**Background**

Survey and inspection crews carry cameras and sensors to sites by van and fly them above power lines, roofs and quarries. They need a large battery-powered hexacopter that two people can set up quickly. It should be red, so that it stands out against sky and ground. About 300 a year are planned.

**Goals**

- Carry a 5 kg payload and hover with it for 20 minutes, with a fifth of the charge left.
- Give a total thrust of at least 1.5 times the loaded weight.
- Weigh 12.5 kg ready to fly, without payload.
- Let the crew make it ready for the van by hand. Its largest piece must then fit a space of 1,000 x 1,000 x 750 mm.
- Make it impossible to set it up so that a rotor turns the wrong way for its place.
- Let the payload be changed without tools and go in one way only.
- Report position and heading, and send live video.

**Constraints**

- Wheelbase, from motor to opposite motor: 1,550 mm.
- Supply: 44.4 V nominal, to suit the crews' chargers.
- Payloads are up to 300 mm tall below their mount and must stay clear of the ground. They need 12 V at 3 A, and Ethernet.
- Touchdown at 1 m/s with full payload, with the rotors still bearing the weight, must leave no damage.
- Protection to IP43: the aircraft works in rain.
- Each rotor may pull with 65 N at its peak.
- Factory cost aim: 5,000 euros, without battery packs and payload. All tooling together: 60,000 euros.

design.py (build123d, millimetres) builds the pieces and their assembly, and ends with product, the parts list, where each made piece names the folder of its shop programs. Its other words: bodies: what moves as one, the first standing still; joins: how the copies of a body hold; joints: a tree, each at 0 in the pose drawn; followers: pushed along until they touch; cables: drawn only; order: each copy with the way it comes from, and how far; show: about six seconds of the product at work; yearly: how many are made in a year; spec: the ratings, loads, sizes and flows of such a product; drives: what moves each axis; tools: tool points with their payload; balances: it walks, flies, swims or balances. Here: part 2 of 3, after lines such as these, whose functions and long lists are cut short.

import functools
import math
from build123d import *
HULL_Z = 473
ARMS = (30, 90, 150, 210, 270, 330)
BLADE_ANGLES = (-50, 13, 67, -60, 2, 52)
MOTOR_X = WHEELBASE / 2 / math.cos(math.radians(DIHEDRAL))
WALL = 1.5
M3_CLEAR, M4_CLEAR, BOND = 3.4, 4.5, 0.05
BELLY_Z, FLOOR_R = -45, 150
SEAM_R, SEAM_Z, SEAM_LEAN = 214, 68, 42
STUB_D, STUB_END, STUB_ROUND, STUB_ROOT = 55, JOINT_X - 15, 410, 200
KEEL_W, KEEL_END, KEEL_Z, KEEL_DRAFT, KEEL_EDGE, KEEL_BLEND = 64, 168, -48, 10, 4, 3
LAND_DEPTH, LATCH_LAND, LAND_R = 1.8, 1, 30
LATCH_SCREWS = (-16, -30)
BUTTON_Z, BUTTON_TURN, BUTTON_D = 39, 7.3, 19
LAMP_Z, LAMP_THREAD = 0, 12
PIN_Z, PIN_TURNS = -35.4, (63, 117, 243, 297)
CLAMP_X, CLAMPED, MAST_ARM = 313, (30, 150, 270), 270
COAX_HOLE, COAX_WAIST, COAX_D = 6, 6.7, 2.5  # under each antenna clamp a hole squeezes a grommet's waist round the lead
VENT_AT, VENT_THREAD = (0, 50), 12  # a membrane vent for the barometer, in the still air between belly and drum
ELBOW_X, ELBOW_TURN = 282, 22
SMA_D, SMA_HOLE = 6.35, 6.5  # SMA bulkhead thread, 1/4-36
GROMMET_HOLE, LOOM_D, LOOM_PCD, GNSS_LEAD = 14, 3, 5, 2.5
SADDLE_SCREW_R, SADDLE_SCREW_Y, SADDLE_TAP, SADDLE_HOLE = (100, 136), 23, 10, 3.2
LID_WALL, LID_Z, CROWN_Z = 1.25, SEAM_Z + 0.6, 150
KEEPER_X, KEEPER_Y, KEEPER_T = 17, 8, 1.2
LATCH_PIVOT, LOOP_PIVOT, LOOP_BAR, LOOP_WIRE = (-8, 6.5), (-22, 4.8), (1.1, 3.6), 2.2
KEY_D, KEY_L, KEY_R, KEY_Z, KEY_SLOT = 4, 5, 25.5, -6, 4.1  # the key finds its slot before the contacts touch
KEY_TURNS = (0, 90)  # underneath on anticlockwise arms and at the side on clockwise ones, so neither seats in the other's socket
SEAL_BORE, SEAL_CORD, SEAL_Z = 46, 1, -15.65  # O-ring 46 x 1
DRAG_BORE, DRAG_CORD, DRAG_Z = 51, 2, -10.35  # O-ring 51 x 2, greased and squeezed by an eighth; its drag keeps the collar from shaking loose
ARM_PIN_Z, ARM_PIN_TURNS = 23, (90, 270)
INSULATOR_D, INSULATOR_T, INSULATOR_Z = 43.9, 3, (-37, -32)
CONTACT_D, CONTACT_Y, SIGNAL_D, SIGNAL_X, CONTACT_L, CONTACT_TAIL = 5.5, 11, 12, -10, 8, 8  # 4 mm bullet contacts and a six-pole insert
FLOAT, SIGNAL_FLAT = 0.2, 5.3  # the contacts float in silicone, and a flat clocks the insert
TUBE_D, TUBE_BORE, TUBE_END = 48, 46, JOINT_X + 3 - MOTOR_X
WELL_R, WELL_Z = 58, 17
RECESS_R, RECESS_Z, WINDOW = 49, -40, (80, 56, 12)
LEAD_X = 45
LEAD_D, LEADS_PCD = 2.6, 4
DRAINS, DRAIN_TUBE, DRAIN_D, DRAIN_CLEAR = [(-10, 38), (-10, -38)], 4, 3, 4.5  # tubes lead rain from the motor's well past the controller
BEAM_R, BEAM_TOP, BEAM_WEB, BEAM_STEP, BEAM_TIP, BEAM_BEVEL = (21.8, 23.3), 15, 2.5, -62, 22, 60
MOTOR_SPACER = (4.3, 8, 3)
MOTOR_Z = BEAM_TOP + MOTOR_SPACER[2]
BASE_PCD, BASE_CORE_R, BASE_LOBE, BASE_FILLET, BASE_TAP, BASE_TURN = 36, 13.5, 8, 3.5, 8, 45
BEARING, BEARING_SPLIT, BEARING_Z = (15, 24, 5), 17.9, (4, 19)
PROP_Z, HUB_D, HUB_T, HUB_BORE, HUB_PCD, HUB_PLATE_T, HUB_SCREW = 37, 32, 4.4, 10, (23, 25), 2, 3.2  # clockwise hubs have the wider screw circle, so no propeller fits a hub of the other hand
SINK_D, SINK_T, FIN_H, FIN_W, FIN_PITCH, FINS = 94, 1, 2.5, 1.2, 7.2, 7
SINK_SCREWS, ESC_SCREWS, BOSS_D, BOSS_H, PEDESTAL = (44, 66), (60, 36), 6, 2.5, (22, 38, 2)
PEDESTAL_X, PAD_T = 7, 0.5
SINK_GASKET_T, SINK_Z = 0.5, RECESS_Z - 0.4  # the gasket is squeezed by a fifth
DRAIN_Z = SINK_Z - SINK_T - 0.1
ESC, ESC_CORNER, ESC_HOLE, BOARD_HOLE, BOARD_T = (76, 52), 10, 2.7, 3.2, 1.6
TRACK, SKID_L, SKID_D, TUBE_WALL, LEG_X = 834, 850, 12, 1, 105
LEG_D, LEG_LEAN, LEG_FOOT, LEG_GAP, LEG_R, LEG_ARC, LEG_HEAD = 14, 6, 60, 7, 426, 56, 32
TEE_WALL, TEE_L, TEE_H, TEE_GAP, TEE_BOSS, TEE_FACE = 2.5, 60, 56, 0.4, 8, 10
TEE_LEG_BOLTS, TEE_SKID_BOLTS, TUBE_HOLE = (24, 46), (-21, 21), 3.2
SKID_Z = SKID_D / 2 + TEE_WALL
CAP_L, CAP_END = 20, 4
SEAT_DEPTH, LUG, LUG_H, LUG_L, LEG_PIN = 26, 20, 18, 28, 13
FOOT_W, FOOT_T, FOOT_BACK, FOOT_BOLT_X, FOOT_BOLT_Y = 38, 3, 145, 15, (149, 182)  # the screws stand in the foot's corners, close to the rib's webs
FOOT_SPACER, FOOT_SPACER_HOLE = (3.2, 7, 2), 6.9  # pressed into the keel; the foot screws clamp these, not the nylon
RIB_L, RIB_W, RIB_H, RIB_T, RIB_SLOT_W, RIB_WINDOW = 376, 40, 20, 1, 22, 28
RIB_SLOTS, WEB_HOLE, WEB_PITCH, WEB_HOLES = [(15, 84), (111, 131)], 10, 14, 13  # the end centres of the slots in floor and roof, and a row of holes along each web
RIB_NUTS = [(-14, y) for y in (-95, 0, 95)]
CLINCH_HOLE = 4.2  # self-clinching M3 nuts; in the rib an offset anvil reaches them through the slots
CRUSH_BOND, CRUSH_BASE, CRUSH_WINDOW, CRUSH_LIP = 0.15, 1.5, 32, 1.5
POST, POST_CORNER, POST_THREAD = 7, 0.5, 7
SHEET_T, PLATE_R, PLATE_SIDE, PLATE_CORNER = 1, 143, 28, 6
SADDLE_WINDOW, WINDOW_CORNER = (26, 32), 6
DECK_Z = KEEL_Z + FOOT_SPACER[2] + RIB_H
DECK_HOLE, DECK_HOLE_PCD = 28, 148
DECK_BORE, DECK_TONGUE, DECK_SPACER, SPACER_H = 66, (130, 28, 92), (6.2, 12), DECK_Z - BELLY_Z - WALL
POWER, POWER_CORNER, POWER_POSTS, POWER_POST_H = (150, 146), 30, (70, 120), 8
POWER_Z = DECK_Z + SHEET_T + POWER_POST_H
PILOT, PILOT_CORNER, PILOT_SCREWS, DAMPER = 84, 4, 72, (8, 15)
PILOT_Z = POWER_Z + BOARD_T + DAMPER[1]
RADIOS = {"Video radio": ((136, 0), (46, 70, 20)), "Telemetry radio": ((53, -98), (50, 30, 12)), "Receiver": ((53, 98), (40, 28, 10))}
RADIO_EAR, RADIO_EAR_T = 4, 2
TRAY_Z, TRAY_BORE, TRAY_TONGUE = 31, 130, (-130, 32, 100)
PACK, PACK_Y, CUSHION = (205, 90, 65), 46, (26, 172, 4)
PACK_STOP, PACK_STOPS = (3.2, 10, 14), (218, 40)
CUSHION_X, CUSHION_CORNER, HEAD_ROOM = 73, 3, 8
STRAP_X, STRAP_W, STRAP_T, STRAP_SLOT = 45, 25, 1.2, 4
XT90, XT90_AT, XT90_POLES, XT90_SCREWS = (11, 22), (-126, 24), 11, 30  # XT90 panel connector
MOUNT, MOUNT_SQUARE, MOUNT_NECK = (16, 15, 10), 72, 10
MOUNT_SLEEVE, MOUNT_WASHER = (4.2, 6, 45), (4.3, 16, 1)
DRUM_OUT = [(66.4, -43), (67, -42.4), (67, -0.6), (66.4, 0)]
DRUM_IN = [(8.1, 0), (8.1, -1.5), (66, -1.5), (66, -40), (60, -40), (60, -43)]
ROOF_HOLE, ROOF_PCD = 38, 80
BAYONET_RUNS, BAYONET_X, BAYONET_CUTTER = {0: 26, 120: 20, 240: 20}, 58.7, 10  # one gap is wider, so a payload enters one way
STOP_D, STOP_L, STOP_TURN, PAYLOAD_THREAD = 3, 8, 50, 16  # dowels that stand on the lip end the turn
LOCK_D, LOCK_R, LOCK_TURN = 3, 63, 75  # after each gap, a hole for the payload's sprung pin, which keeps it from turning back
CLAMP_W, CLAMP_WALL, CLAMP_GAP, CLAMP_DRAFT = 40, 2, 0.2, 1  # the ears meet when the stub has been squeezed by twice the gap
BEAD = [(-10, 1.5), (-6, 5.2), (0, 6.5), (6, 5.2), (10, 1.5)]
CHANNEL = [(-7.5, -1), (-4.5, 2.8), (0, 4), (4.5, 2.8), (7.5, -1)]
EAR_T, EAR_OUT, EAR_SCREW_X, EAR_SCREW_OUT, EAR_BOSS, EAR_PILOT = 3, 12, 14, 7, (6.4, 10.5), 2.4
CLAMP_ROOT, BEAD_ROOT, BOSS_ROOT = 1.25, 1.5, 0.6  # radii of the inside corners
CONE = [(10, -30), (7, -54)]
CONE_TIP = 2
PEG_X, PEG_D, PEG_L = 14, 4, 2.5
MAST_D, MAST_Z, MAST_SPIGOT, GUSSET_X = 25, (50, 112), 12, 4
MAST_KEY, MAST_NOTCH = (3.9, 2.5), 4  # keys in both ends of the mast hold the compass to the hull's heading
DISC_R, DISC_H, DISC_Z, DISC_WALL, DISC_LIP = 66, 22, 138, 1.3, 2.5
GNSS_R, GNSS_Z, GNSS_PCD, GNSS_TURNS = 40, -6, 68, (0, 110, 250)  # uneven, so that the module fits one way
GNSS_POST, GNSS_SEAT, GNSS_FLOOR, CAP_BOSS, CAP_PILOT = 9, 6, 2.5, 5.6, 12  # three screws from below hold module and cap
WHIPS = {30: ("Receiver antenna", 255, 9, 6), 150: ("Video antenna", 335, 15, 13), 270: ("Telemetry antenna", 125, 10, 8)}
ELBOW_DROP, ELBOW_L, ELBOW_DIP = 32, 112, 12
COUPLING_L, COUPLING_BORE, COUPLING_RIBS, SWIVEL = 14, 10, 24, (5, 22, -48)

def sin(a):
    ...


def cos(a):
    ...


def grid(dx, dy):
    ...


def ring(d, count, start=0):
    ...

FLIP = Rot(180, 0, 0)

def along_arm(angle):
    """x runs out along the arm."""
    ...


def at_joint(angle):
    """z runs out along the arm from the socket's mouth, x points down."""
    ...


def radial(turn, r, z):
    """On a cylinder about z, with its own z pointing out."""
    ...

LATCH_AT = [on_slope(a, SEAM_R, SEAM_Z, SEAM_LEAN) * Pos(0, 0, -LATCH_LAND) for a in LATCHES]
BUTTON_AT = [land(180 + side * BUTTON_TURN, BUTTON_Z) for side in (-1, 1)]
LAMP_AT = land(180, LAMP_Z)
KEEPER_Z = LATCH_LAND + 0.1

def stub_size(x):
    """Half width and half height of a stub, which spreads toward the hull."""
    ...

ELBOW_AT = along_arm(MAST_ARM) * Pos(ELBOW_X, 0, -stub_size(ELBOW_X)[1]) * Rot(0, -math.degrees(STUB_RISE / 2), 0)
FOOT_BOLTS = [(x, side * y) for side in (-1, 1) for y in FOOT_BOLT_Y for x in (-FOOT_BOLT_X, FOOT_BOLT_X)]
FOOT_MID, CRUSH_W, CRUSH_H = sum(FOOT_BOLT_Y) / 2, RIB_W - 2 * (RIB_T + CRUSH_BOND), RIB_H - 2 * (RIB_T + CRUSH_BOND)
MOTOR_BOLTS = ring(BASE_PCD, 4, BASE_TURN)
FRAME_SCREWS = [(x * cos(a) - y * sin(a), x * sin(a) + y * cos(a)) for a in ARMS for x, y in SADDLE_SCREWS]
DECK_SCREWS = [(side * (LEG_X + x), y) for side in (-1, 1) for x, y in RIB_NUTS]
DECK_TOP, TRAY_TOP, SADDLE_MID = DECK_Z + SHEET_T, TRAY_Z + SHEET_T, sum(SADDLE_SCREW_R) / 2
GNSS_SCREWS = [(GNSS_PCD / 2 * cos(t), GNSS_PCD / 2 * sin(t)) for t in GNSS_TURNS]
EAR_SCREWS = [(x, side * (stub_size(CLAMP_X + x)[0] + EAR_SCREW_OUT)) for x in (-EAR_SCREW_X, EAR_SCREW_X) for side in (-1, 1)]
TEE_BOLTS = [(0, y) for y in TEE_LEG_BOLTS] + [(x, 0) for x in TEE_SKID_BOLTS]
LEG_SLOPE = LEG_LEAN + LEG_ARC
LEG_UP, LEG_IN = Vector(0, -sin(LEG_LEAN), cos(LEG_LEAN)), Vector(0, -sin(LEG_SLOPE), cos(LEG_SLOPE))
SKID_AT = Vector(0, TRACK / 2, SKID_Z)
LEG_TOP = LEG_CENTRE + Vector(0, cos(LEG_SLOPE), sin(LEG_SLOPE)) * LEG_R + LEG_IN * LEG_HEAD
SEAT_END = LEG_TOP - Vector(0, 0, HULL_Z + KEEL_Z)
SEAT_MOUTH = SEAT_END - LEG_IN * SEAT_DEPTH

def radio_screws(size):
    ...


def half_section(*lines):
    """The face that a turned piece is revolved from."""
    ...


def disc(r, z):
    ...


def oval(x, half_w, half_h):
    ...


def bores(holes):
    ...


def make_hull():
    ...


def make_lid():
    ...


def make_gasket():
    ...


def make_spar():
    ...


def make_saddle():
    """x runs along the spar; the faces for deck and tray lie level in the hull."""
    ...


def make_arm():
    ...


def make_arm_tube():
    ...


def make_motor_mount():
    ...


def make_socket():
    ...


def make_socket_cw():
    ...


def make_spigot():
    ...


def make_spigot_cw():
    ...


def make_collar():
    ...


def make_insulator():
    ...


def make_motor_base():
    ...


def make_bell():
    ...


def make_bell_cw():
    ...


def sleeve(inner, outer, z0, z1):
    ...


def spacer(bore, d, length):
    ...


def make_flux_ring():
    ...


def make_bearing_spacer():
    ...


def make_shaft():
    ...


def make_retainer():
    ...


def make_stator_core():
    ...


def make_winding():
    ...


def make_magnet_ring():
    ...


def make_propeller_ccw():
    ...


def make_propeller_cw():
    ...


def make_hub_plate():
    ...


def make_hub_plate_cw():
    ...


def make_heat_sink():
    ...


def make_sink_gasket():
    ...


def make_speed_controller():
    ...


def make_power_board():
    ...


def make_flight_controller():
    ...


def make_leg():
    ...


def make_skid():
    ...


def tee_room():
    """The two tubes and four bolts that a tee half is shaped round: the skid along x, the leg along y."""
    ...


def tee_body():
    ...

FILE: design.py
def make_tee_half():
    body, room = tee_body(), tee_room()
    with BuildPart() as tee:
        add(body)
        add(room, mode=Mode.SUBTRACT)
    return tee.part


def lug_outline():
    """The leg socket's lug from the side, as (y, z) below the keel."""
    out = Vector(0, cos(LEG_SLOPE), sin(LEG_SLOPE)) * LUG_H / 2
    upper, lower = SEAT_MOUTH + out, SEAT_MOUTH - out
    back = lower + LEG_IN * LUG_L
    return [(upper.Y, -FOOT_T), (upper.Y, upper.Z), (lower.Y, lower.Z), (back.Y, back.Z), (FOOT_BACK, -FOOT_T)]


def make_leg_socket():
    lug, pin = lug_outline(), SEAT_END - LEG_IN * LEG_PIN
    with BuildPart() as socket:
        with BuildSketch(Plane.YZ):
            Polygon((lug[-1][0], 0), (lug[0][0], 0), lug[0], lug[-1], align=None)
        extrude(amount=FOOT_W / 2, both=True, dir=(1, 0, 0))
        with BuildSketch(Plane.YZ):
            Polygon(*lug, align=None)
        extrude(amount=LUG / 2, both=True, dir=(1, 0, 0))
        with Locations(Plane(SEAT_MOUTH, z_dir=-LEG_IN)):
            Hole(LEG_D / 2 + BOND, SEAT_DEPTH)
        with Locations(*[(x, y, 0) for x, y in FOOT_BOLTS[4:]]):
            Hole(M3_CLEAR / 2, FOOT_T)
        with Locations(Plane(pin + Vector(LUG / 2, 0, 0), z_dir=(1, 0, 0))):
            Hole(1.5)
            Hole(TUBE_HOLE / 2, LUG / 2)
    return socket.part


def rib_holes():
    """Each hole of the rib: a place on the outside of its wall, with z pointing out, and its diameter."""
    holes = [(Pos(x, y, 0) * FLIP, M3_CLEAR) for x, y in FOOT_BOLTS] + [(Pos(x, y, RIB_H), CLINCH_HOLE) for x, y in RIB_NUTS]
    return holes + [(Pos(0, (k - (WEB_HOLES - 1) / 2) * WEB_PITCH, 0) * radial(turn, RIB_W / 2, RIB_H / 2), WEB_HOLE) for turn in (0, 180) for k in range(WEB_HOLES)]


def rib_openings():
    """The slots and windows that pass through floor and roof."""
    with BuildSketch() as openings:
        for inner, outer in RIB_SLOTS:
            with GridLocations(0, inner + outer, 1, 2):
                SlotCenterToCenter(outer - inner, RIB_SLOT_W, rotation=90)
        with GridLocations(0, 2 * FOOT_MID, 1, 2):
            Circle(RIB_WINDOW / 2)
    return openings.sketch


def make_floor_rib():
    openings = rib_openings()
    with BuildPart() as rib:
        with BuildSketch(Plane.XZ):
            with Locations((0, RIB_H / 2)):
                RectangleRounded(RIB_W, RIB_H, RIB_T)
                Rectangle(RIB_W - 2 * RIB_T, RIB_H - 2 * RIB_T, mode=Mode.SUBTRACT)
        extrude(amount=RIB_L / 2, both=True)
        extrude(openings, RIB_H, mode=Mode.SUBTRACT)
        add(bores(rib_holes()), mode=Mode.SUBTRACT)
    return rib.part


def crush_outline():
    """The crush block from above; it runs on past the rib's end by its lip."""
    back, front = FOOT_BOLT_Y[0] - POST / 2, RIB_L / 2 + CRUSH_LIP
    with BuildSketch() as outline:
        with Locations((0, (back + front) / 2)):
            RectangleRounded(CRUSH_W, front - back, POST_CORNER)
    return outline.sketch


def crush_posts():
    with BuildSketch() as posts:
        with Locations(*[(side * (CRUSH_W - POST) / 2, y) for side in (-1, 1) for y in FOOT_BOLT_Y]):
            RectangleRounded(POST, POST, POST_CORNER)
    return posts.sketch


def make_crush_block():
    """z = 0 lies on the rib's floor, whose end stops the lip."""
    outline, posts = crush_outline(), crush_posts()
    with BuildPart() as crush:
        extrude(outline, -RIB_T)
        split(bisect_by=Plane.ZX.offset(RIB_L / 2))
        extrude(outline, CRUSH_BASE)
        extrude(posts, CRUSH_H)
        with Locations((0, FOOT_MID, CRUSH_BASE)):
            Hole(CRUSH_WINDOW / 2)
        with Locations(*[(x, y, CRUSH_H) for x, y in FOOT_BOLTS[4:]]):
            CounterBoreHole(1.5, M4_CLEAR / 2, CRUSH_H - POST_THREAD)
    return crush.part


# ================================================================ deck, tray and drum
def frame_plate(tongue, bore, openings, holes):
    """A plate that reaches over all six saddles; tongue: the middle, length and width of what stands out between two of them."""
    corners = [(PLATE_R * cos(a) - y * sin(a), PLATE_R * sin(a) + y * cos(a)) for a in ARMS for y in (-PLATE_SIDE, PLATE_SIDE)]
    with BuildPart() as plate:
        with BuildSketch() as flat:
            Polygon(*corners, align=None)
            fillet(flat.vertices(), PLATE_CORNER)
            with Locations((tongue[0], 0)):
                RectangleRounded(*tongue[1:], PLATE_CORNER)
            Circle(bore / 2, mode=Mode.SUBTRACT)
            with PolarLocations(SADDLE_MID, len(ARMS), ARMS[0]):
                RectangleRounded(*SADDLE_WINDOW, WINDOW_CORNER, mode=Mode.SUBTRACT)
            for x, y, length, width, corner in openings:
                with Locations((x, y)):
                    RectangleRounded(length, width, corner, mode=Mode.SUBTRACT)
            for places, d in [(FRAME_SCREWS, SADDLE_HOLE), *holes]:
                with Locations(*places):
                    Circle(d / 2, mode=Mode.SUBTRACT)
        extrude(amount=SHEET_T)
    return plate.part


RADIO_SCREWS = [(x + u, y + v) for (x, y), size in RADIOS.values() for u, v in radio_screws(size)]
XT90_PLACES = [(XT90_AT[0], side * XT90_AT[1]) for side in (1, -1)]
XT90_BOLTS = [(x, y + side * XT90_SCREWS / 2) for x, y in XT90_PLACES for side in (-1, 1)]
CUSHION_HOLES = [(x - CUSHION_X, y) for x, y in FRAME_SCREWS if abs(x - CUSHION_X) < CUSHION[0] / 2]


def make_deck(nut_hole=CLINCH_HOLE):
    holes = [(grid(MOUNT_SQUARE, MOUNT_SQUARE), M4_CLEAR), (grid(*POWER_POSTS) + DECK_SCREWS, M3_CLEAR), (RADIO_SCREWS, nut_hole), (ring(DECK_HOLE_PCD, len(ARMS), ARMS[0]), DECK_HOLE)]
    return frame_plate(DECK_TONGUE, DECK_BORE, [], holes)


def make_battery_tray():
    slots = [(x, y, STRAP_W + 2, STRAP_SLOT, 1.6) for x, y in grid(2 * STRAP_X, 2 * PACK_Y + PACK[1] + STRAP_SLOT - 1)]
    sockets = [(x, y, XT90[0] + 0.6, XT90[1] + 0.6, 1.6) for x, y in XT90_PLACES]
    return frame_plate(TRAY_TONGUE, TRAY_BORE, slots + sockets, [(grid(*PACK_STOPS) + XT90_BOLTS, M3_CLEAR)])


def make_cushion():
    with BuildPart() as cushion:
        with BuildSketch():
            RectangleRounded(*CUSHION[:2], CUSHION_CORNER)
            with Locations(*CUSHION_HOLES):
                Circle(HEAD_ROOM / 2, mode=Mode.SUBTRACT)
        extrude(amount=CUSHION[2])
    return cushion.part


def on_lip(turn):
    """A place on the drum's mouth at this angle after each gap, with z pointing down."""
    return [Rot(0, 0, gap + turn) * Pos(LOCK_R, 0, DRUM_OUT[0][1]) * FLIP for gap in BAYONET_RUNS]


def make_drum():
    with BuildPart() as drum:
        revolve(half_section(DRUM_OUT, DRUM_IN), Axis.Z)
        with BuildSketch(Plane.XY.offset(DRUM_IN[-1][1])):
            for turn, run in BAYONET_RUNS.items():
                with PolarLocations(BAYONET_X, 1, turn):
                    SlotCenterToCenter(run, BAYONET_CUTTER, rotation=90)
        extrude(amount=5, mode=Mode.SUBTRACT)
        for places, d in ((grid(MOUNT_SQUARE, MOUNT_SQUARE), MOUNT_NECK), (ring(ROOF_PCD, 4), ROOF_HOLE)):
            with Locations(*places):
                Hole(d / 2, 4)
        add(bores([(p, LOCK_D) for p in on_lip(LOCK_TURN)] + [(p, STOP_D - 0.02) for p in on_lip(STOP_TURN)]), mode=Mode.SUBTRACT)
    return drum.part


# ================================================================ antenna clamps, mast and disc
def round_stub(rows):
    """Sections that stand off a stub by the given amounts."""
    return [oval(x, *(s + off for s in stub_size(CLAMP_X + x))) for x, off in rows]


def clamp_seat():
    """The stub under a clamp, and a little beyond it."""
    half = CLAMP_W / 2 + 4
    with BuildPart() as seat:
        loft(round_stub([(x, 0) for x in (-half, 0, half)]))
    return seat.part


def clamp_room(kind):
    """What a clamp half is shaped round: the stub, the cable channel, the screws and its boss's bore. The lower half keeps a peg."""
    seat = clamp_seat()
    with BuildPart() as room:
        add(seat)
        loft(round_stub(CHANNEL))
        with Locations(*EAR_SCREWS):
            if kind == "lower":
                Cone(EAR_PILOT / 2 - 0.1, EAR_PILOT / 2 + 0.1, CLAMP_GAP + EAR_BOSS[1], align=(Align.CENTER, Align.CENTER, Align.MAX))
            else:
                Cylinder(HUB_SCREW / 2, 2 * (CLAMP_GAP + EAR_T))
        if kind == "lower":
            (r0, z0), (r1, z1) = CONE
            bore = [(0, z0 + 4), (r0 - CONE_TIP + 0.5, z0 + 4), (r1 - CONE_TIP, z1 + CONE_TIP), (SMA_HOLE / 2, z1 + CONE_TIP), (SMA_HOLE / 2, z1), (0, z1)]
            revolve(half_section(bore), Axis.Z)
            with Locations((PEG_X, 0, PEG_L - stub_size(CLAMP_X + PEG_X)[1])):
                Cone(PEG_D / 2 + 0.04, PEG_D / 2 - 0.1, 2 * PEG_L, align=(Align.CENTER, Align.CENTER, Align.MAX), mode=Mode.SUBTRACT)
        if kind == "mast":
            bore = MAST_D / 2 - TUBE_WALL - 2
            revolve(half_section([(0, 20), (bore + 0.6, 20), (bore - 0.2, MAST_Z[0] + MAST_SPIGOT), (0, MAST_Z[0] + MAST_SPIGOT)]), Axis.Z)
    return room.part


def mast_key(z, side):
    """It stands on the shoulder that an end of the mast sits on, and points up (1) or down (-1)."""
    with BuildPart() as key:
        with BuildSketch(Plane.XY.offset(z)):
            with Locations((1.2 - MAST_D / 2, 0)):
                Rectangle(2, MAST_KEY[0])
        extrude(amount=side * MAST_KEY[1])
    return key.part


def inside_corners(part):
    """The edges along which two faces meet in a hollow corner."""
    sides = {}
    for face in part.faces():
        for edge in face.edges():
            sides.setdefault(edge, []).append((face.normal_at(edge @ 0.5), edge % 0.5))
    return [edge for edge, pair in sides.items() if pair[0][0].cross(pair[-1][0]).dot(pair[0][1]) < -sin(15)]


@functools.cache
def clamp_body(kind):
    side, half, key = -1 if kind == "lower" else 1, CLAMP_W / 2, mast_key(MAST_Z[0], 1)
    ears = [(x, s * (stub_size(CLAMP_X + x)[0] + EAR_OUT)) for x, s in ((-half, -1), (half, -1), (half, 1), (-half, 1))]
    with BuildPart() as clamp:
        loft(round_stub([(x, CLAMP_WALL) for x in (-half - 1, 0, half + 1)]))
        loft(round_stub(BEAD))
        fillet(inside_corners(clamp.part), BEAD_ROOT)
        with BuildSketch(Plane.XY.offset(side * CLAMP_GAP)) as flange:
            Polygon(*[(x * 1.02, y) for x, y in ears], align=None)
            fillet(flange.vertices(), 3)
        extrude(amount=side * EAR_T)
        with BuildSketch(Plane.XZ):
            lean = 70 * math.tan(math.radians(CLAMP_DRAFT))
            Polygon((-half, side * CLAMP_GAP), (half, side * CLAMP_GAP), (half - lean, side * 70), (lean - half, side * 70), align=None)
        extrude(amount=70, both=True, mode=Mode.INTERSECT)
        if kind == "lower":
            revolve(half_section(CONE, [(0, CONE[1][1]), (0, CONE[0][1])]), Axis.Z)
        if kind == "mast":
            revolve(half_section([(0, 24), (MAST_D / 2 + 0.6, 24), (MAST_D / 2, MAST_Z[0]), (0, MAST_Z[0])]), Axis.Z)
            for x in (-GUSSET_X, GUSSET_X):
                for z, thick, span in ((28, 2.2, MAST_D + 18), (MAST_Z[0] - 2, 1.4, MAST_D - 3)):
                    with BuildSketch(Plane.XY.offset(z)):
                        with Locations((x, 0)):
                            Rectangle(thick, span)
                loft(ruled=True)
        fillet(inside_corners(clamp.part), CLAMP_ROOT)
        if kind == "lower":
            with Locations(*[Pos(x, y, -CLAMP_GAP) * FLIP for x, y in EAR_SCREWS]):
                Cone(EAR_BOSS[0] / 2 + 0.2, EAR_BOSS[0] / 2, EAR_BOSS[1], align=(Align.CENTER, Align.CENTER, Align.MIN))
            fillet(inside_corners(clamp.part), BOSS_ROOT)
        if kind == "mast":
            seat = MAST_D / 2 - TUBE_WALL - BOND
            with Locations((0, 0, MAST_Z[0])):
                Cone(seat, seat - 0.25, MAST_SPIGOT, align=(Align.CENTER, Align.CENTER, Align.MIN))
            add(key)
    return clamp.part


def clamp_half(kind):
    body, room = clamp_body(kind), clamp_room(kind)
    with BuildPart() as clamp:
        add(body)
        add(room, mode=Mode.SUBTRACT)
    return clamp.part


def make_upper_clamp():
    return clamp_half("upper")


def make_lower_clamp():
    return clamp_half("lower")


def make_mast_clamp():
    return clamp_half("mast")


def make_mast():
    length = MAST_Z[1] - MAST_Z[0]
    with BuildPart() as mast:
        with BuildSketch():
            Circle(MAST_D / 2)
            Circle(MAST_D / 2 - TUBE_WALL, mode=Mode.SUBTRACT)
        extrude(amount=length)
        with BuildSketch(Plane.YZ):
            with Locations((0, 0), (0, length)):
                SlotCenterToCenter(2 * MAST_KEY[1], MAST_NOTCH, rotation=90)
        extrude(amount=-MAST_D, mode=Mode.SUBTRACT)
    return mast.part

def lens(wall, side):
    """Half a section of the disc's upper (1) or lower (-1) half, less a wall. Its crown is a small flat."""
    with BuildSketch(Plane.XZ) as section:
        Ellipse(DISC_R - wall, DISC_H - wall + 0.1)
        Rectangle(DISC_R + 1, DISC_H - wall, align=(Align.MIN, Align.MIN if side > 0 else Align.MAX), mode=Mode.INTERSECT)
    return section.sketch


def dish_section():
    """The dish's outside, with the spigot that stands in the mast."""
    foot, seat = MAST_Z[1] - DISC_Z, MAST_D / 2 - TUBE_WALL - BOND
    return lens(0, -1) + half_section([(0, foot - MAST_SPIGOT), (seat - 0.25, foot - MAST_SPIGOT), (seat, foot), (MAST_D / 2, foot), (MAST_D / 2 + 3, 2 - DISC_H), (0, 2 - DISC_H)])


def screw_wells():
    """What the mould's cavity leaves free under the dish for the three screws."""
    with BuildPart() as wells:
        with Locations(*[(x, y, GNSS_Z - GNSS_FLOOR) for x, y in GNSS_SCREWS]):
            Cone(GNSS_SEAT / 2 + 0.25, GNSS_SEAT / 2, 14, align=(Align.CENTER, Align.CENTER, Align.MAX))
    return wells.part


def dish_body():
    section, key, wells = dish_section(), mast_key(MAST_Z[1] - DISC_Z, -1), screw_wells()
    with BuildPart() as body:
        revolve(section, Axis.Z)
        add(key)
        add(wells, mode=Mode.SUBTRACT)
    return body.part


def make_disc_dish():
    foot, bore, rim = MAST_Z[1] - DISC_Z, MAST_D / 2 - TUBE_WALL - 2, DISC_R - DISC_WALL
    throat = half_section([(0, foot - MAST_SPIGOT), (bore - 0.25, foot - MAST_SPIGOT), (bore, foot), (MAST_D / 2 + 1, 3 - DISC_H), (0, 3 - DISC_H)])
    lip = half_section([(rim - 2.1, -5.8), (rim + 0.3, -3), (rim + 0.3, 0), (rim - 0.3, 0), (rim - 0.8, DISC_LIP), (rim - 1.9, DISC_LIP)])
    section, inside, key, wells = dish_section() - lens(DISC_WALL, -1) - throat + lip, lens(DISC_WALL / 2, -1), mast_key(foot, -1), screw_wells()
    with BuildPart() as dish:
        with Locations(*[(x, y, GNSS_Z) for x, y in GNSS_SCREWS]):
            Cone(GNSS_POST / 2 + 0.25, GNSS_POST / 2, DISC_H + GNSS_Z, align=(Align.CENTER, Align.CENTER, Align.MAX))
            Hole(HUB_SCREW / 2, GNSS_FLOOR)
        revolve(inside, Axis.Z, mode=Mode.INTERSECT)
        revolve(section, Axis.Z)
        add(key)
        add(wells, mode=Mode.SUBTRACT)
    return dish.part


def make_disc_cap():
    section, inside = lens(0, 1) - lens(DISC_WALL, 1), lens(DISC_WALL / 2, 1) + lens(DISC_WALL / 2, -1)
    with BuildPart() as cap:
        with Locations(*[(x, y, GNSS_Z + BOARD_T) for x, y in GNSS_SCREWS]):
            Cone(CAP_BOSS / 2, CAP_BOSS / 2 + 0.3, DISC_H - GNSS_Z, align=(Align.CENTER, Align.CENTER, Align.MIN))
            Cone(EAR_PILOT / 2 + 0.1, EAR_PILOT / 2 - 0.1, CAP_PILOT, align=(Align.CENTER, Align.CENTER, Align.MIN), mode=Mode.SUBTRACT)
        revolve(inside, Axis.Z, mode=Mode.INTERSECT)
        revolve(section, Axis.Z)
    return cap.part


# ================================================================ bought parts
def turned(*profile):
    with BuildPart() as part:
        revolve(half_section(profile), Axis.Z)
    return part.part


BUTTON_HEADS = {2.5: (4.7, 1.4, 1.5), 3: (5.7, 1.65, 2), 4: (7.6, 2.2, 2.5)}


@functools.cache
def button_screw(d, length):
    """ISO 7380."""
    head, high, key = BUTTON_HEADS[d]
    with BuildPart() as screw:
        revolve(half_section([(0, -length), (0.38 * d, -length), (d / 2, 0.12 * d - length), (d / 2, 0), (head / 2, 0), (head / 2, 0.15 * high), (0.45 * head, 0.4 * high), (0.2 * head + 0.1, high), (0, high)]), Axis.Z)
        with BuildSketch(Plane.XY.offset(high)):
            RegularPolygon(key / 2, 6, major_radius=False)
        extrude(amount=-0.6 * high, mode=Mode.SUBTRACT)
    return screw.part


def cap_screw(d, length):
    """ISO 4762."""
    with BuildPart() as screw:
        revolve(half_section([(0, -length), (0.38 * d, -length), (d / 2, 0.12 * d - length), (d / 2, 0), (0.875 * d, 0), (0.875 * d, 0.9 * d), (0.79 * d, d), (0, d)]), Axis.Z)
        with BuildSketch(Plane.XY.offset(d)):
            RegularPolygon(0.375 * d, 6, major_radius=False)
        extrude(amount=-0.55 * d, mode=Mode.SUBTRACT)
    return screw.part


def dowel(d, length):
    """ISO 2338."""
    return turned((0, 0), (0.4 * d, 0), (d / 2, 0.1 * d), (d / 2, length - 0.1 * d), (0.4 * d, length), (0, length))


@functools.cache
def tapping_screw(length):
    """Pan head, 2.9, for plastics."""
    with BuildPart() as screw:
        revolve(half_section([(0, -length), (0.3, -length), (1.45, 2.3 - length), (1.45, 0), (2.75, 0), (2.75, 1.4), (1.8, 2.4), (0, 2.4)]), Axis.Z)
        with BuildSketch(Plane.XY.offset(2.4)):
            Rectangle(3, 0.7)
            Rectangle(0.7, 3)
        extrude(amount=-1.2, mode=Mode.SUBTRACT)
    return screw.part


def hexagon(flats, bore, high, stud=None):
    """A nut or pillar that stands on z = 0; stud: diameter and length of a thread under it, whose bore is then blind."""
    with BuildPart() as nut:
        with BuildSketch():
            RegularPolygon(flats / 2, 6, major_radius=False, rotation=30)
        extrude(amount=high)
        with Locations((0, 0, high)):
            Hole(bore / 2, min(10, high - 2) if stud else high)
        if stud:
            extrude(disc(stud[0] / 2, 0), -stud[1])
    return nut.part


def make_lock_nut(d=3):
    """ISO 10511."""
    flats, high = {3: (5.5, 4), 4: (7, 5)}[d]
    body = hexagon(flats, d, 0.8 * d)
    with BuildPart() as nut:
        add(body)
        revolve(half_section([(0, 2), (0.47 * flats, 2), (0.47 * flats, 0.8 * d), (0.4 * flats, high), (0, high)]), Axis.Z)
        with Locations((0, 0, high)):
            Hole(d / 2)
    return nut.part


def make_isolator():
    """The upper half of a two-piece mount, whose neck fills the hole in the drum's roof."""
    (d, high, _), bore, roof = MOUNT, MOUNT_SLEEVE[1] / 2, DRUM_IN[1][1]
    return turned((bore, roof), (MOUNT_NECK / 2, roof), (MOUNT_NECK / 2, 0), (d / 2, 0), (d / 2, 2), (0.42 * d, high / 2), (d / 2, high - 2), (d / 2, high), (bore, high))


def make_vent():
    """M12 x 1, with a membrane under its cap; z = 0 is the hull's outside."""
    with BuildPart() as vent:
        revolve(half_section([(3.5, -7), (VENT_THREAD / 2, -7), (VENT_THREAD / 2, 0), (8.5, 0), (8.5, 5), (7.5, 6), (0, 6), (0, 1.5), (3.5, 1.5)]), Axis.Z)
        with Locations((0, 0, 3.5)):
            with PolarLocations(8, 6):
                Box(3, 4, 1.2, mode=Mode.SUBTRACT)
    return vent.part


def rubber_mount(d, high, thread):
    depth = 0.4 * high
    return turned((thread / 2, 0), (d / 2, 0), (d / 2, 2), (0.42 * d, high / 2), (d / 2, high - 2), (d / 2, high), (thread / 2, high), (thread / 2, high - depth), (0, high - depth), (0, depth), (thread / 2, depth))


def grommet(grip, d, leads=((0, 0),), waist=GROMMET_HOLE):
    """It closes round each lead of diameter d."""
    r = waist / 2
    with BuildPart() as rubber:
        revolve(half_section([(0, -1.5), (r + 2, -1.5), (r + 2, 0), (r, 0), (r, grip), (r + 2, grip), (r + 2, grip + 1.5), (0, grip + 1.5)]), Axis.Z)
        with Locations(*[(x, y, grip + 1.5) for x, y in leads]):
            Hole(d / 2)
    return rubber.part


def o_ring(bore, cord):
    with BuildPart() as seal:
        Torus((bore + cord) / 2, cord / 2)
    return seal.part


def contact(d, male):
    """A power contact or the signal insert; its flange lies on z = 0, and its tail points down."""
    r, pin, tail = d / 2, 2 if d == CONTACT_D else 4.5, -INSULATOR_T - CONTACT_TAIL
    nose = [(pin, 0.8), (pin, CONTACT_L - 0.8), (pin - 0.6, CONTACT_L), (0, CONTACT_L)] if male else [(pin + 0.3, 0.8), (pin, 0.3), (pin, -9), (0, -9)]
    return turned((0, tail), (r, tail), (r, 0), (r + 0.8, 0), (r + 0.8, 0.8), *nose)


def signal_insert(male):
    body = contact(SIGNAL_D, male)
    with BuildPart() as insert:
        add(body)
        with Locations((-SIGNAL_FLAT, 0, 0)):
            Box(SIGNAL_D, SIGNAL_D, INSULATOR_T + CONTACT_TAIL, align=(Align.MAX, Align.CENTER, Align.MAX), mode=Mode.SUBTRACT)
    return insert.part


def block(length, width, high, corner):
    with BuildPart() as case:
        with BuildSketch():
            RectangleRounded(length, width, corner)
        extrude(amount=high)
    return case.part


def make_radio(name, finned=False):
    """A case with two ears, which is screwed down from above."""
    size = RADIOS[name][1]
    case = block(*size, 3)
    with BuildPart() as radio:
        add(case)
        with BuildSketch():
            SlotCenterToCenter(size[1] + 2 * RADIO_EAR, 2 * RADIO_EAR, rotation=90)
            with Locations(*radio_screws(size)):
                Circle(M3_CLEAR / 2, mode=Mode.SUBTRACT)
        extrude(amount=RADIO_EAR_T)
        if finned:
            with Locations((0, 0, size[2])):
                with GridLocations(0, 6, 1, 10):
                    Box(size[0] + 2, 3.5, 10, mode=Mode.SUBTRACT)
    return radio.part


def make_pack():
    with BuildPart() as pack:
        Box(*PACK, align=(Align.CENTER, Align.CENTER, Align.MIN))
        fillet(pack.edges().filter_by(Axis.X), 4)
    return pack.part


def make_strap():
    wide, high = 2 * PACK_Y + PACK[1], SHEET_T + CUSHION[2] + PACK[2]
    with BuildPart() as strap:
        with BuildSketch(Plane.YZ):
            with Locations((0, high / 2)):
                RectangleRounded(wide + 2 * STRAP_T, high + 2 * STRAP_T, STRAP_T + 0.3)
                RectangleRounded(wide, high, 0.3, mode=Mode.SUBTRACT)
        extrude(amount=STRAP_W / 2, both=True)
    return strap.part


def make_battery_socket():
    """XT90, for a panel; z = 0 is the underside of its flange."""
    with BuildPart() as socket:
        with BuildSketch():
            RectangleRounded(XT90[0] + 3, XT90_SCREWS + 8, 3)
        extrude(amount=4)
        with BuildSketch(Plane.XY.offset(-10)):
            RectangleRounded(*XT90, 2)
        extrude(amount=22)
        with BuildSketch(Plane.XY.offset(12)):
            RectangleRounded(XT90[0] - 2.4, XT90[1] - 2.4, 1)
        extrude(amount=-11, mode=Mode.SUBTRACT)
        with Locations((0, -XT90_SCREWS / 2, 4), (0, XT90_SCREWS / 2, 4)):
            Hole(1.5, 4)
    return socket.part


def make_battery_plug():
    with BuildPart() as plug:
        with BuildSketch():
            RectangleRounded(*XT90, 2)
        extrude(amount=14)
        with BuildSketch():
            RectangleRounded(XT90[0] - 2.36, XT90[1] - 2.36, 1)
        extrude(amount=-10)
    return plug.part


def make_push_button():
    """A 19 mm sealed metal button; z = 0 is the panel's face."""
    r = BUTTON_D / 2
    return turned((0, -30), (7, -30), (7, -14), (r, -14), (r, 0), (11, 0), (11, 0.8), (9, 2), (7.4, 2), (7.4, 1), (6.8, 1), (6.8, 2.2), (0, 2.4))


def make_lamp():
    with BuildPart() as lamp:
        with BuildSketch(Plane.XZ):
            with BuildLine():
                Polyline((0, 7), (0, -16), (LAMP_THREAD / 2, -16), (LAMP_THREAD / 2, 0), (16, 0), (16, 1))
                TangentArc((0, 7), (16, 1), tangent=(1, 0))
            make_face()
        revolve(axis=Axis.Z)
    return lamp.part


def make_latch_base():
    """Latch parts lie on the hull's flat, with x up the slope."""
    x, z = LATCH_PIVOT
    with BuildPart() as base:
        with Locations((-20.5, 0, 1.25)):
            Box(29, 16, 2.5)
        with BuildSketch(Plane.XZ):
            with Locations((x, z)):
                Circle(2.2)
                Rectangle(4, z - 1, align=(Align.CENTER, Align.MAX))
        extrude(amount=6.8, both=True)
        with Locations((x, 0, z)):
            Cylinder(1.25, 16, rotation=(90, 0, 0))
        with Locations(*[(s, 0, 2.5) for s in LATCH_SCREWS]):
            Hole(1.5, 2.5)
    return base.part


def make_latch_lever():
    x, z = LATCH_PIVOT
    with BuildPart() as lever:
        with BuildSketch(Plane.XZ):
            Polygon((x, z + 3.7), (-38, z + 3.7), (-43, z + 5), (-43, z + 4), (-34, 2.5), (-15, 2.5), (x, z - 3.7), align=None)
            with Locations((x, z)):
                Circle(3.7)
                Circle(1.28, mode=Mode.SUBTRACT)
            with Locations(LOOP_PIVOT):
                Circle(LOOP_WIRE / 2 + 0.03, mode=Mode.SUBTRACT)
        extrude(amount=8, both=True, dir=(0, 1, 0))
        with BuildSketch(Plane.XZ):
            Polygon((0, 0), (0, 12), (x - 2.5, 12), (x - 2.5, z + 2.7), (-38, z + 2.7), (-44, z + 4.2), (-44, 0), align=None)
        extrude(amount=7, both=True, dir=(0, 1, 0), mode=Mode.SUBTRACT)
    return lever.part


def make_latch_loop():
    (x0, z0), (x1, z1) = LOOP_PIVOT, LOOP_BAR
    with BuildPart() as loop:
        with BuildLine():
            FilletPolyline((x0, 4.5, z0), (x0, 13, z0), (x1, 12, z1), (x1, -12, z1), (x0, -13, z0), (x0, -4.5, z0), radius=2.5)
        with BuildSketch(Plane((x0, 4.5, z0), z_dir=(0, 1, 0))):
            Circle(LOOP_WIRE / 2)
        sweep()
    return loop.part


def make_keeper():
    lip = LOOP_BAR[0] - LOOP_WIRE / 2
    with BuildPart() as keeper:
        with BuildSketch():
            with Locations((KEEPER_X, 0)):
                SlotOverall(32, 13, rotation=90)
            with Locations((lip - KEEPER_T, 0)):
                Rectangle(KEEPER_X, 16, align=(Align.MIN, Align.CENTER))
            with Locations((KEEPER_X, -KEEPER_Y), (KEEPER_X, KEEPER_Y)):
                Circle(M3_CLEAR / 2, mode=Mode.SUBTRACT)
        extrude(amount=KEEPER_T)
        with BuildSketch(Plane.XZ):
            Polygon((lip - KEEPER_T, 0), (lip, 0), (lip, 3.4), (lip + 0.9, 4.4), (lip, 5), (lip - KEEPER_T, 3.8), align=None)
        extrude(amount=8, both=True)
    return keeper.part


def make_gnss_module():
    with BuildPart() as module:
        with BuildSketch():
            Circle(GNSS_R)
            with Locations(*GNSS_SCREWS):
                Circle(HUB_SCREW / 2, mode=Mode.SUBTRACT)
        extrude(amount=BOARD_T)
        with BuildSketch(Plane.XY.offset(BOARD_T)):
            RectangleRounded(36, 36, 3)
        extrude(amount=7)
        with BuildSketch():
            Rectangle(24, 24)
        extrude(amount=-3)
    return module.part


def make_sma_jack():
    """A bulkhead jack, 1/4-36; its flange lies on z = 0, and the thread points down."""
    return turned((0, -11), (SMA_D / 2, -11), (SMA_D / 2, 0), (4, 0), (4, 2), (2, 2), (2, 8), (0, 8))


def make_angle_jack():
    """The same with its cable going off toward -x, to lie under the spar."""
    body = turned((0, -11), (SMA_D / 2, -11), (SMA_D / 2, 0), (4, 0), (4, 7), (0, 7))
    with BuildPart() as jack:
        add(body)
        with Locations((-5, 0, 4.5)):
            Cylinder(2, 10, rotation=(0, 90, 0))
    return jack.part


def whip(length, root, tip):
    """A rod antenna that hangs from z = 0."""
    return turned((0, -7.5), (SMA_D / 2, -7.5), (SMA_D / 2, 0), (root / 2 - 1, 0), (root / 2, -1), (root / 2, -28), (root / 2 - 0.6, -29), (root / 2, -30), (tip / 2, 2 - length), (tip / 2 - 1.5, -length), (0, -length))


def make_antenna_coupling():
    """The ribbed metal grip at the top of the video antenna."""
    r = WHIPS[150][2] / 2
    body = turned((COUPLING_BORE / 2, 0), (r - 2, 0), (r, -2), (r, -COUPLING_L), (COUPLING_BORE / 2, -COUPLING_L))
    with BuildPart() as coupling:
        add(body)
        with BuildSketch(Plane.XY.offset(-4)):
            with PolarLocations(r, COUPLING_RIBS):
                Rectangle(0.8, 0.8, rotation=45)
        extrude(amount=5 - COUPLING_L, mode=Mode.SUBTRACT)
    return coupling.part


def make_video_antenna():
    """The rod in that grip, with the slot of its swivel."""
    rod, grip = whip(*WHIPS[150][1:]), sleeve(COUPLING_BORE / 2, WHIPS[150][2], -COUPLING_L, 0)
    with BuildPart() as antenna:
        add(rod)
        add(grip, mode=Mode.SUBTRACT)
        with Locations((0, 2, SWIVEL[2])):
            Box(SWIVEL[0], WHIPS[150][2], SWIVEL[1], align=(Align.CENTER, Align.MIN, Align.CENTER), mode=Mode.SUBTRACT)
    return antenna.part


def make_elbow_antenna():
    stem = turned((0, -7.5), (SMA_D / 2, -7.5), (SMA_D / 2, 0), (5, 0), (5.5, -1), (5.5, -ELBOW_DROP - 6), (0, -ELBOW_DROP - 6))
    with BuildPart() as antenna:
        add(stem)
        with Locations(Pos(0, 0, -ELBOW_DROP) * Rot(0, 90 + ELBOW_DIP, 0)):
            Cone(4.8, 4, ELBOW_L, align=(Align.CENTER, Align.CENTER, Align.MIN))
    return antenna.part


def make_end_cap():
    r = SKID_D / 2 - 0.2
    return turned((0, 0), (r, 0), (r, -CAP_L), (SKID_Z - 0.5, -CAP_L), (SKID_Z, 2 - CAP_L), (SKID_Z, CAP_END - 2), (SKID_Z - 2, CAP_END), (0, CAP_END))


def make_payload_socket():
    r = PAYLOAD_THREAD / 2
    return turned((0, 8), (r - 2, 8), (r - 2, 5), (r, 5), (r, -2), (r + 3, -2), (r + 3, -4), (r, -4), (r, -22), (r - 2, -22), (r - 2, -14), (0, -14))


# ================================================================ assembly
HULL = Pos(0, 0, HULL_Z)
STUBS = [HULL * along_arm(a) for a in ARMS]
JOINTS = [HULL * at_joint(a) for a in ARMS]
KEYS = [j * radial(KEY_TURNS[k % 2], KEY_R - KEY_L, KEY_Z) for k, j in enumerate(JOINTS)]
PODS = [s * Pos(MOTOR_X, 0, 0) for s in STUBS]
MOTORS = [p * Pos(0, 0, MOTOR_Z) for p in PODS]
ROTORS = [m * Rot(0, 0, blade - a) for m, a, blade in zip(MOTORS, ARMS, BLADE_ANGLES)]
SINKS = [p * Pos(0, 0, SINK_Z) for p in PODS]
STUB_INSERTS = [j * Pos(0, 0, INSULATOR_Z[0] + INSULATOR_T) for j in JOINTS]
ARM_INSERTS = [j * Pos(0, 0, INSULATOR_Z[1]) * FLIP for j in JOINTS]
CLAMPS = [HULL * along_arm(a) * Pos(CLAMP_X, 0, 0) for a in CLAMPED]
DISC = CLAMPS[2] * Pos(0, 0, DISC_Z)
JACKS = [c * Pos(0, 0, CONE[1][1] + CONE_TIP) for c in CLAMPS] + [HULL * ELBOW_AT * Pos(0, 0, WALL + 0.1)]
JACK_GRIP = [CONE_TIP] * 3 + [WALL + 0.1]
LEGS = [Rot(0, 0, turn) * Pos(x, 0, 0) for turn in (0, 180) for x in (-LEG_X, LEG_X)]
SKID_FRAME = Pos(SKID_AT) * Rot(90 + LEG_LEAN, 0, 0)
SKIDS = [Rot(0, 0, turn) * SKID_FRAME for turn in (0, 180)]
TEES = [leg * SKID_FRAME for leg in LEGS]
FEET = [leg * Pos(0, 0, HULL_Z + KEEL_Z) for leg in LEGS]
RIBS = [HULL * Rot(0, 0, turn) * Pos(LEG_X, 0, DECK_Z - RIB_H) for turn in (180, 0)]
RIB_ENDS = [Rot(0, 0, turn) * Pos(0, 0, RIB_T) for turn in (0, 180)]
DRUM = HULL * Pos(0, 0, BELLY_Z - MOUNT[1])
MOUNTS = grid(MOUNT_SQUARE, MOUNT_SQUARE)
DAMPERS = grid(PILOT_SCREWS, PILOT_SCREWS)
LEADS, PAYLOAD_LEADS = ring(LEADS_PCD, 3, 60), ring(LOOM_PCD, 3)
SLEEVE_Z = DECK_Z - MOUNT_SLEEVE[2]
VENT = HULL * Pos(*VENT_AT, BELLY_Z) * FLIP
PACK_Z = TRAY_TOP + CUSHION[2]
LATCH = [HULL * p for p in LATCH_AT]
BUTTONS = [HULL * p for p in BUTTON_AT]
LAMP = HULL * LAMP_AT


def level(places, z, down=False):
    """Places on a level of the hull."""
    return [HULL * Pos(x, y, z) * (FLIP if down else Pos()) for x, y in places]


def each(piece, places, *local):
    """A copy of the piece at each local place within each of the places."""
    return [place * spot * piece for place in places for spot in local or [Pos()]]


if __name__ == "__main__":
    insulator, clinch_nut = make_insulator(), turned((1.5, -0.9), (2.1, -0.9), (2.1, 0), (3.15, 0), (3.15, 1.5), (1.5, 1.5))
    poles = [Pos(0, y, 0) for y in (-CONTACT_Y, CONTACT_Y)]
    bearings = [Pos(0, 0, z) for z in BEARING_Z]
    keeper_screws = [Pos(KEEPER_X, y, 0) for y in (-KEEPER_Y, KEEPER_Y)]
    washer, sma_nut, short_screw = spacer(3.2, 7, 0.5), hexagon(8, SMA_D, 2), button_screw(3, 6)
    assembly = Compound(children=[
        HULL * make_hull(),  # Hull-1
        HULL * make_lid(),  # Lid-1
        HULL * Pos(0, 0, SEAM_Z) * make_gasket(),  # Gasket-1
        *each(make_latch_base(), LATCH),  # Latch base
        *each(make_latch_lever(), LATCH),  # Latch lever
        *each(make_latch_loop(), LATCH),  # Latch loop
        *each(washer, LATCH, *[Pos(x, 0, -WALL) * FLIP for x in LATCH_SCREWS]),  # Latch washer
        *each(button_screw(3, 5), LATCH, *[Pos(x, 0, -WALL - 0.5) * FLIP for x in LATCH_SCREWS]),  # Latch screw
        *each(make_keeper(), LATCH, Pos(0, 0, KEEPER_Z)),  # Keeper
        *each(button_screw(3, 8), LATCH, *[s * Pos(0, 0, KEEPER_Z + KEEPER_T) for s in keeper_screws]),  # Keeper screw
        *each(make_lock_nut(), LATCH, *[s * Pos(0, 0, LATCH_LAND - LID_WALL - 0.3) * FLIP for s in keeper_screws]),  # Keeper nut
        BUTTONS[0] * make_push_button(),  # Power button-1
        BUTTONS[1] * make_push_button(),  # Safety button-1
        *each(hexagon(22, BUTTON_D, 3), BUTTONS, Pos(0, 0, -WALL) * FLIP),  # Button nut
        LAMP * make_lamp(),  # Status lamp-1
        LAMP * Pos(0, 0, -WALL) * FLIP * hexagon(15, LAMP_THREAD, 3),  # Lamp nut-1
        VENT * make_vent(),  # Vent-1
        VENT * Pos(0, 0, -WALL) * FLIP * hexagon(15, VENT_THREAD, 3),  # Vent nut-1
        *each(make_saddle(), STUBS),  # Saddle
        *each(make_spar(), JOINTS),  # Spar
        *each(make_socket(), JOINTS[0::2]),  # Socket
        *each(make_socket_cw(), JOINTS[1::2]),  # Socket CW
        *each(button_screw(3, 5), JOINTS, *[radial(t, STUB_D / 2, PIN_Z) for t in PIN_TURNS]),  # Socket screw
        *each(insulator, STUB_INSERTS + ARM_INSERTS, Pos(0, 0, -INSULATOR_T)),  # Insulator
        *each(contact(CONTACT_D, False), STUB_INSERTS, *poles),  # Power socket
        *each(signal_insert(False), STUB_INSERTS, Pos(SIGNAL_X, 0, 0)),  # Signal socket
        *each(contact(CONTACT_D, True), ARM_INSERTS, *poles),  # Power pin
        *each(signal_insert(True), ARM_INSERTS, Pos(SIGNAL_X, 0, 0)),  # Signal plug
        *each(make_spigot(), JOINTS[0::2]),  # Spigot
        *each(make_spigot_cw(), JOINTS[1::2]),  # Spigot CW
        *each(dowel(KEY_D, KEY_L), KEYS),  # Key pin
        *each(o_ring(SEAL_BORE, SEAL_CORD), JOINTS, Pos(0, 0, SEAL_Z)),  # Joint seal
        *each(o_ring(DRAG_BORE, DRAG_CORD), JOINTS, Pos(0, 0, DRAG_Z)),  # Collar seal
        *each(make_collar(), JOINTS),  # Collar
        *each(make_arm_tube(), PODS),  # Arm tube
        *each(make_motor_mount(), PODS),  # Motor mount
        *each(make_arm(), PODS),  # Arm
        *each(button_screw(3, 5), JOINTS, *[radial(t, TUBE_D / 2, ARM_PIN_Z) for t in ARM_PIN_TURNS]),  # Spigot screw
        *each(spacer(*MOTOR_SPACER), PODS, *[Pos(x, y, BEAM_TOP) for x, y in MOTOR_BOLTS]),  # Motor spacer
        *each(grommet(WALL, LEAD_D, LEADS), PODS, Pos(LEAD_X, 0, WELL_Z - WALL)),  # Motor grommet
        *each(sleeve(DRAIN_D / 2, DRAIN_TUBE / 2, DRAIN_Z, WELL_Z), PODS, *[Pos(x, y, 0) for x, y in DRAINS]),  # Drain tube
        *each(make_motor_base(), MOTORS, Rot(0, 0, BASE_TURN)),  # Motor base
        *each(button_screw(4, 12), PODS, *[Pos(x, y, BEAM_TOP - BEAM_WEB) * FLIP for x, y in MOTOR_BOLTS]),  # Motor screw
        *each(make_stator_core(), MOTORS),  # Stator core
        *each(make_winding(), MOTORS),  # Winding
        *each(sleeve(BEARING_SPLIT / 2, BEARING[1] / 2, 0, BEARING[2]), MOTORS, *bearings),  # Bearing outer ring
        *each(sleeve(BEARING[0] / 2, BEARING_SPLIT / 2, 0, BEARING[2]), ROTORS, *bearings),  # Bearing inner ring
        *each(make_bearing_spacer(), ROTORS),  # Bearing spacer
        *each(make_bell(), ROTORS[0::2]),  # Bell
        *each(make_bell_cw(), ROTORS[1::2]),  # Bell CW
        *each(make_flux_ring(), ROTORS),  # Flux ring
        *each(make_magnet_ring(), ROTORS),  # Magnet ring
        *each(make_shaft(), ROTORS),  # Shaft
        *each(make_retainer(), ROTORS),  # Retainer
        *each(make_propeller_ccw(), ROTORS[0::2], Pos(0, 0, PROP_Z)),  # Propeller CCW
        *each(make_propeller_cw(), ROTORS[1::2], Pos(0, 0, PROP_Z)),  # Propeller CW
        *each(make_hub_plate(), ROTORS[0::2], Pos(0, 0, PROP_Z + HUB_T)),  # Hub plate
        *each(make_hub_plate_cw(), ROTORS[1::2], Pos(0, 0, PROP_Z + HUB_T)),  # Hub plate CW
        *[rotor * Pos(x, y, PROP_Z + HUB_T + HUB_PLATE_T) * button_screw(3, 12) for k, rotor in enumerate(ROTORS) for x, y in ring(HUB_PCD[k % 2], 4, 45)],  # Hub screw
        *each(make_heat_sink(), SINKS),  # Heat sink
        *each(make_sink_gasket(), SINKS),  # Sink gasket
        *each(block(*PEDESTAL[:2], PAD_T, PEDESTAL[2]), SINKS, Pos(PEDESTAL_X, 0, BOSS_H - PAD_T)),  # Thermal pad
        *each(make_speed_controller(), SINKS, Pos(0, 0, BOSS_H)),  # Speed controller
        *each(button_screw(2.5, 5), SINKS, *[Pos(x, y, BOSS_H + BOARD_T) for x, y in grid(*ESC_SCREWS)]),  # Controller screw
        *each(turned((1.5, -1.4), (2.12, -1.4), (2.12, 0), (2.8, 0), (2.8, 1.5), (1.5, 1.5)), PODS, *[Pos(x, y, RECESS_Z + WALL) for x, y in grid(*SINK_SCREWS)]),  # Pod nut
        *each(short_screw, SINKS, *[Pos(x, y, -SINK_T) * FLIP for x, y in grid(*SINK_SCREWS)]),  # Sink screw
        *each(make_floor_rib(), RIBS),  # Floor rib
        *each(clinch_nut, RIBS, *[Pos(x, y, RIB_H - RIB_T) * FLIP for x, y in RIB_NUTS]),  # Rib nut
        *each(make_crush_block(), RIBS, *RIB_ENDS),  # Crush block
        *each(spacer(*FOOT_SPACER), FEET, *[Pos(x, y, 0) for x, y in FOOT_BOLTS[4:]]),  # Foot spacer
        *each(make_leg_socket(), FEET),  # Leg socket
        *each(button_screw(3, 12), FEET, *[Pos(x, y, -FOOT_T) * FLIP for x, y in FOOT_BOLTS[4:]]),  # Foot screw
        *each(make_leg(), LEGS),  # Leg
        *each(button_screw(3, 20), LEGS, Pos(LEG_TOP - LEG_IN * LEG_PIN) * Rot(0, 90, 0) * Pos(0, 0, LUG / 2)),  # Leg screw
        *each(make_skid(), SKIDS),  # Skid
        *each(make_end_cap(), SKIDS, *[Rot(0, turn, 0) * Pos(0, 0, SKID_L / 2) for turn in (90, -90)]),  # Skid cap
        *each(make_tee_half(), TEES, Pos(), Rot(0, 180, 0)),  # Tee half
        *each(button_screw(3, 25), TEES, *[Pos(x, y, -TEE_FACE) * FLIP for x, y in TEE_BOLTS]),  # Tee bolt
        *each(make_lock_nut(), TEES, *[Pos(x, y, TEE_FACE) for x, y in TEE_BOLTS]),  # Tee nut
        DRUM * make_drum(),  # Payload drum-1
        *each(make_isolator(), level(MOUNTS, BELLY_Z - MOUNT[1])),  # Drum isolator
        *each(spacer(MOUNT_SLEEVE[1], MOUNT[0], MOUNT[2]), level(MOUNTS, SLEEVE_Z)),  # Drum buffer
        *each(spacer(*MOUNT_SLEEVE), level(MOUNTS, SLEEVE_Z)),  # Isolator sleeve
        *each(spacer(*MOUNT_WASHER), level(MOUNTS, SLEEVE_Z, down=True)),  # Isolator washer
        *each(make_lock_nut(4), level(MOUNTS, SLEEVE_Z - MOUNT_WASHER[2], down=True)),  # Isolator nut
        *each(dowel(STOP_D, STOP_L), [DRUM], *[p * FLIP for p in on_lip(STOP_TURN)]),  # Bayonet stop
        DRUM * make_payload_socket(),  # Payload socket-1
        DRUM * hexagon(19, PAYLOAD_THREAD, 3),  # Payload socket nut-1
        HULL * Pos(0, 0, BELLY_Z) * grommet(WALL, LOOM_D, PAYLOAD_LEADS),  # Floor grommet-1
        CLAMPS[2] * Pos(0, 0, stub_size(CLAMP_X)[1] - WALL) * grommet(WALL, GNSS_LEAD),  # Mast grommet-1
        *each(grommet(WALL, COAX_D, waist=COAX_WAIST), CLAMPS, Pos(0, 0, -stub_size(CLAMP_X)[1])),  # Coax grommet
        *each(spacer(*DECK_SPACER, SPACER_H), level(MOUNTS, BELLY_Z + WALL)),  # Deck spacer
        HULL * Pos(0, 0, DECK_Z) * make_deck(),  # Deck-1
        *each(short_screw, level(FRAME_SCREWS, DECK_Z, down=True)),  # Saddle screw
        *each(short_screw, level(DECK_SCREWS, DECK_TOP)),  # Deck screw
        *each(cap_screw(4, 55), level(MOUNTS, DECK_TOP)),  # Isolator screw
        HULL * Pos(*RADIOS["Video radio"][0], DECK_TOP) * make_radio("Video radio", finned=True),  # Video radio-1
        HULL * Pos(*RADIOS["Telemetry radio"][0], DECK_TOP) * make_radio("Telemetry radio"),  # Telemetry radio-1
        HULL * Pos(*RADIOS["Receiver"][0], DECK_TOP) * make_radio("Receiver"),  # Receiver-1

        *each(short_screw, level(RADIO_SCREWS, DECK_TOP + RADIO_EAR_T)),  # Radio screw
        *each(clinch_nut, level(RADIO_SCREWS, DECK_Z, down=True)),  # Radio nut
        *each(hexagon(5.5, 3, POWER_POST_H, stud=(3, 7)), level(grid(*POWER_POSTS), DECK_TOP)),  # Board pillar
        HULL * Pos(0, 0, POWER_Z) * make_power_board(),  # Power board-1
        *each(short_screw, level(grid(*POWER_POSTS), POWER_Z + BOARD_T)),  # Board screw
        *each(make_lock_nut(), level(grid(*POWER_POSTS), DECK_Z, down=True)),  # Board nut
        *each(rubber_mount(*DAMPER, 3), level(DAMPERS, POWER_Z + BOARD_T)),  # Controller damper
        HULL * Pos(0, 0, PILOT_Z) * make_flight_controller(),  # Flight controller-1
        *each(short_screw, level(DAMPERS, POWER_Z, down=True) + level(DAMPERS, PILOT_Z + BOARD_T)),  # Damper screw
        HULL * Pos(0, 0, TRAY_Z) * make_battery_tray(),  # Battery tray-1
        *each(short_screw, level(FRAME_SCREWS, TRAY_TOP)),  # Tray screw
        *each(spacer(*PACK_STOP), level(grid(*PACK_STOPS), TRAY_TOP)),  # Pack stop
        *each(button_screw(3, 20), level(grid(*PACK_STOPS), TRAY_TOP + PACK_STOP[2])),  # Pack stop screw
        *each(make_lock_nut(), level(grid(*PACK_STOPS), TRAY_Z, down=True)),  # Pack stop nut
        *each(make_cushion(), [HULL], *[Rot(0, 0, turn) * Pos(CUSHION_X, 0, TRAY_TOP) for turn in (180, 0)]),  # Cushion
        *each(make_pack(), level([(0, PACK_Y), (0, -PACK_Y)], PACK_Z)),  # Battery pack
        *each(make_strap(), level([(-STRAP_X, 0), (STRAP_X, 0)], TRAY_Z)),  # Battery strap
        *each(make_battery_socket(), level(XT90_PLACES, TRAY_TOP)),  # Battery socket
        *each(short_screw, level(XT90_BOLTS, TRAY_Z, down=True)),  # Battery socket screw
        *each(make_battery_plug(), level(XT90_PLACES, TRAY_TOP + 12)),  # Battery plug
        *each(make_lower_clamp(), CLAMPS),  # Lower clamp
        *each(make_upper_clamp(), CLAMPS[:2]),  # Upper clamp
        CLAMPS[2] * make_mast_clamp(),  # Mast clamp-1
        *each(tapping_screw(13), CLAMPS, *[Pos(x, y, CLAMP_GAP + EAR_T) for x, y in EAR_SCREWS]),  # Clamp screw
        CLAMPS[2] * Pos(0, 0, MAST_Z[0]) * make_mast(),  # Mast-1
        DISC * make_disc_dish(),  # Disc dish-1
        DISC * make_disc_cap(),  # Disc cap-1
        DISC * Pos(0, 0, GNSS_Z) * make_gnss_module(),  # GNSS module-1
        *each(tapping_screw(13), [DISC], *[Pos(x, y, GNSS_Z - GNSS_FLOOR) * FLIP for x, y in GNSS_SCREWS]),  # GNSS screw
        *each(make_sma_jack(), JACKS[:3]),  # Antenna jack
        JACKS[3] * make_angle_jack(),  # Angle jack-1
        *[jack * Pos(0, 0, -grip) * FLIP * sma_nut for jack, grip in zip(JACKS, JACK_GRIP)],  # Jack nut
        JACKS[0] * Pos(0, 0, -CONE_TIP - 2) * whip(*WHIPS[30][1:]),  # Receiver antenna-1
        JACKS[1] * Pos(0, 0, -CONE_TIP - 2) * make_antenna_coupling(),  # Antenna coupling-1
        JACKS[1] * Pos(0, 0, -CONE_TIP - 2) * make_video_antenna(),  # Video antenna-1
        JACKS[2] * Pos(0, 0, -CONE_TIP - 2) * whip(*WHIPS[270][1:]),  # Telemetry antenna-1
        JACKS[3] * Pos(0, 0, -JACK_GRIP[3] - 2.3) * Rot(0, 0, ELBOW_TURN) * make_elbow_antenna(),  # Elbow antenna-1
    ])


# ================================================================ product
RED, SILVER, BLACK, CARBON = "#b3121b paint", "#c4c7cc paint", "black anodised", "#26282b plastic"
ALLOY, HARD_ALLOY, EXTRUDED, LAMINATE = "aluminium 6061-T6", "aluminium 7075-T6", "aluminium 6063-T6", "carbon fibre"
SIX = range(6)


def xyz(place, x=0, y=0, z=0):
    return [round(v, 3) for v in (place * Pos(x, y, z)).position]


def way(place, x=0, y=0, z=1):
    return [round(v, 5) for v in ((place * Pos(x, y, z)).position - place.position).normalized()]


def move(place, x=0, y=0, z=0):
    return [round(v, 3) for v in (place * Pos(x, y, z)).position - place.position]
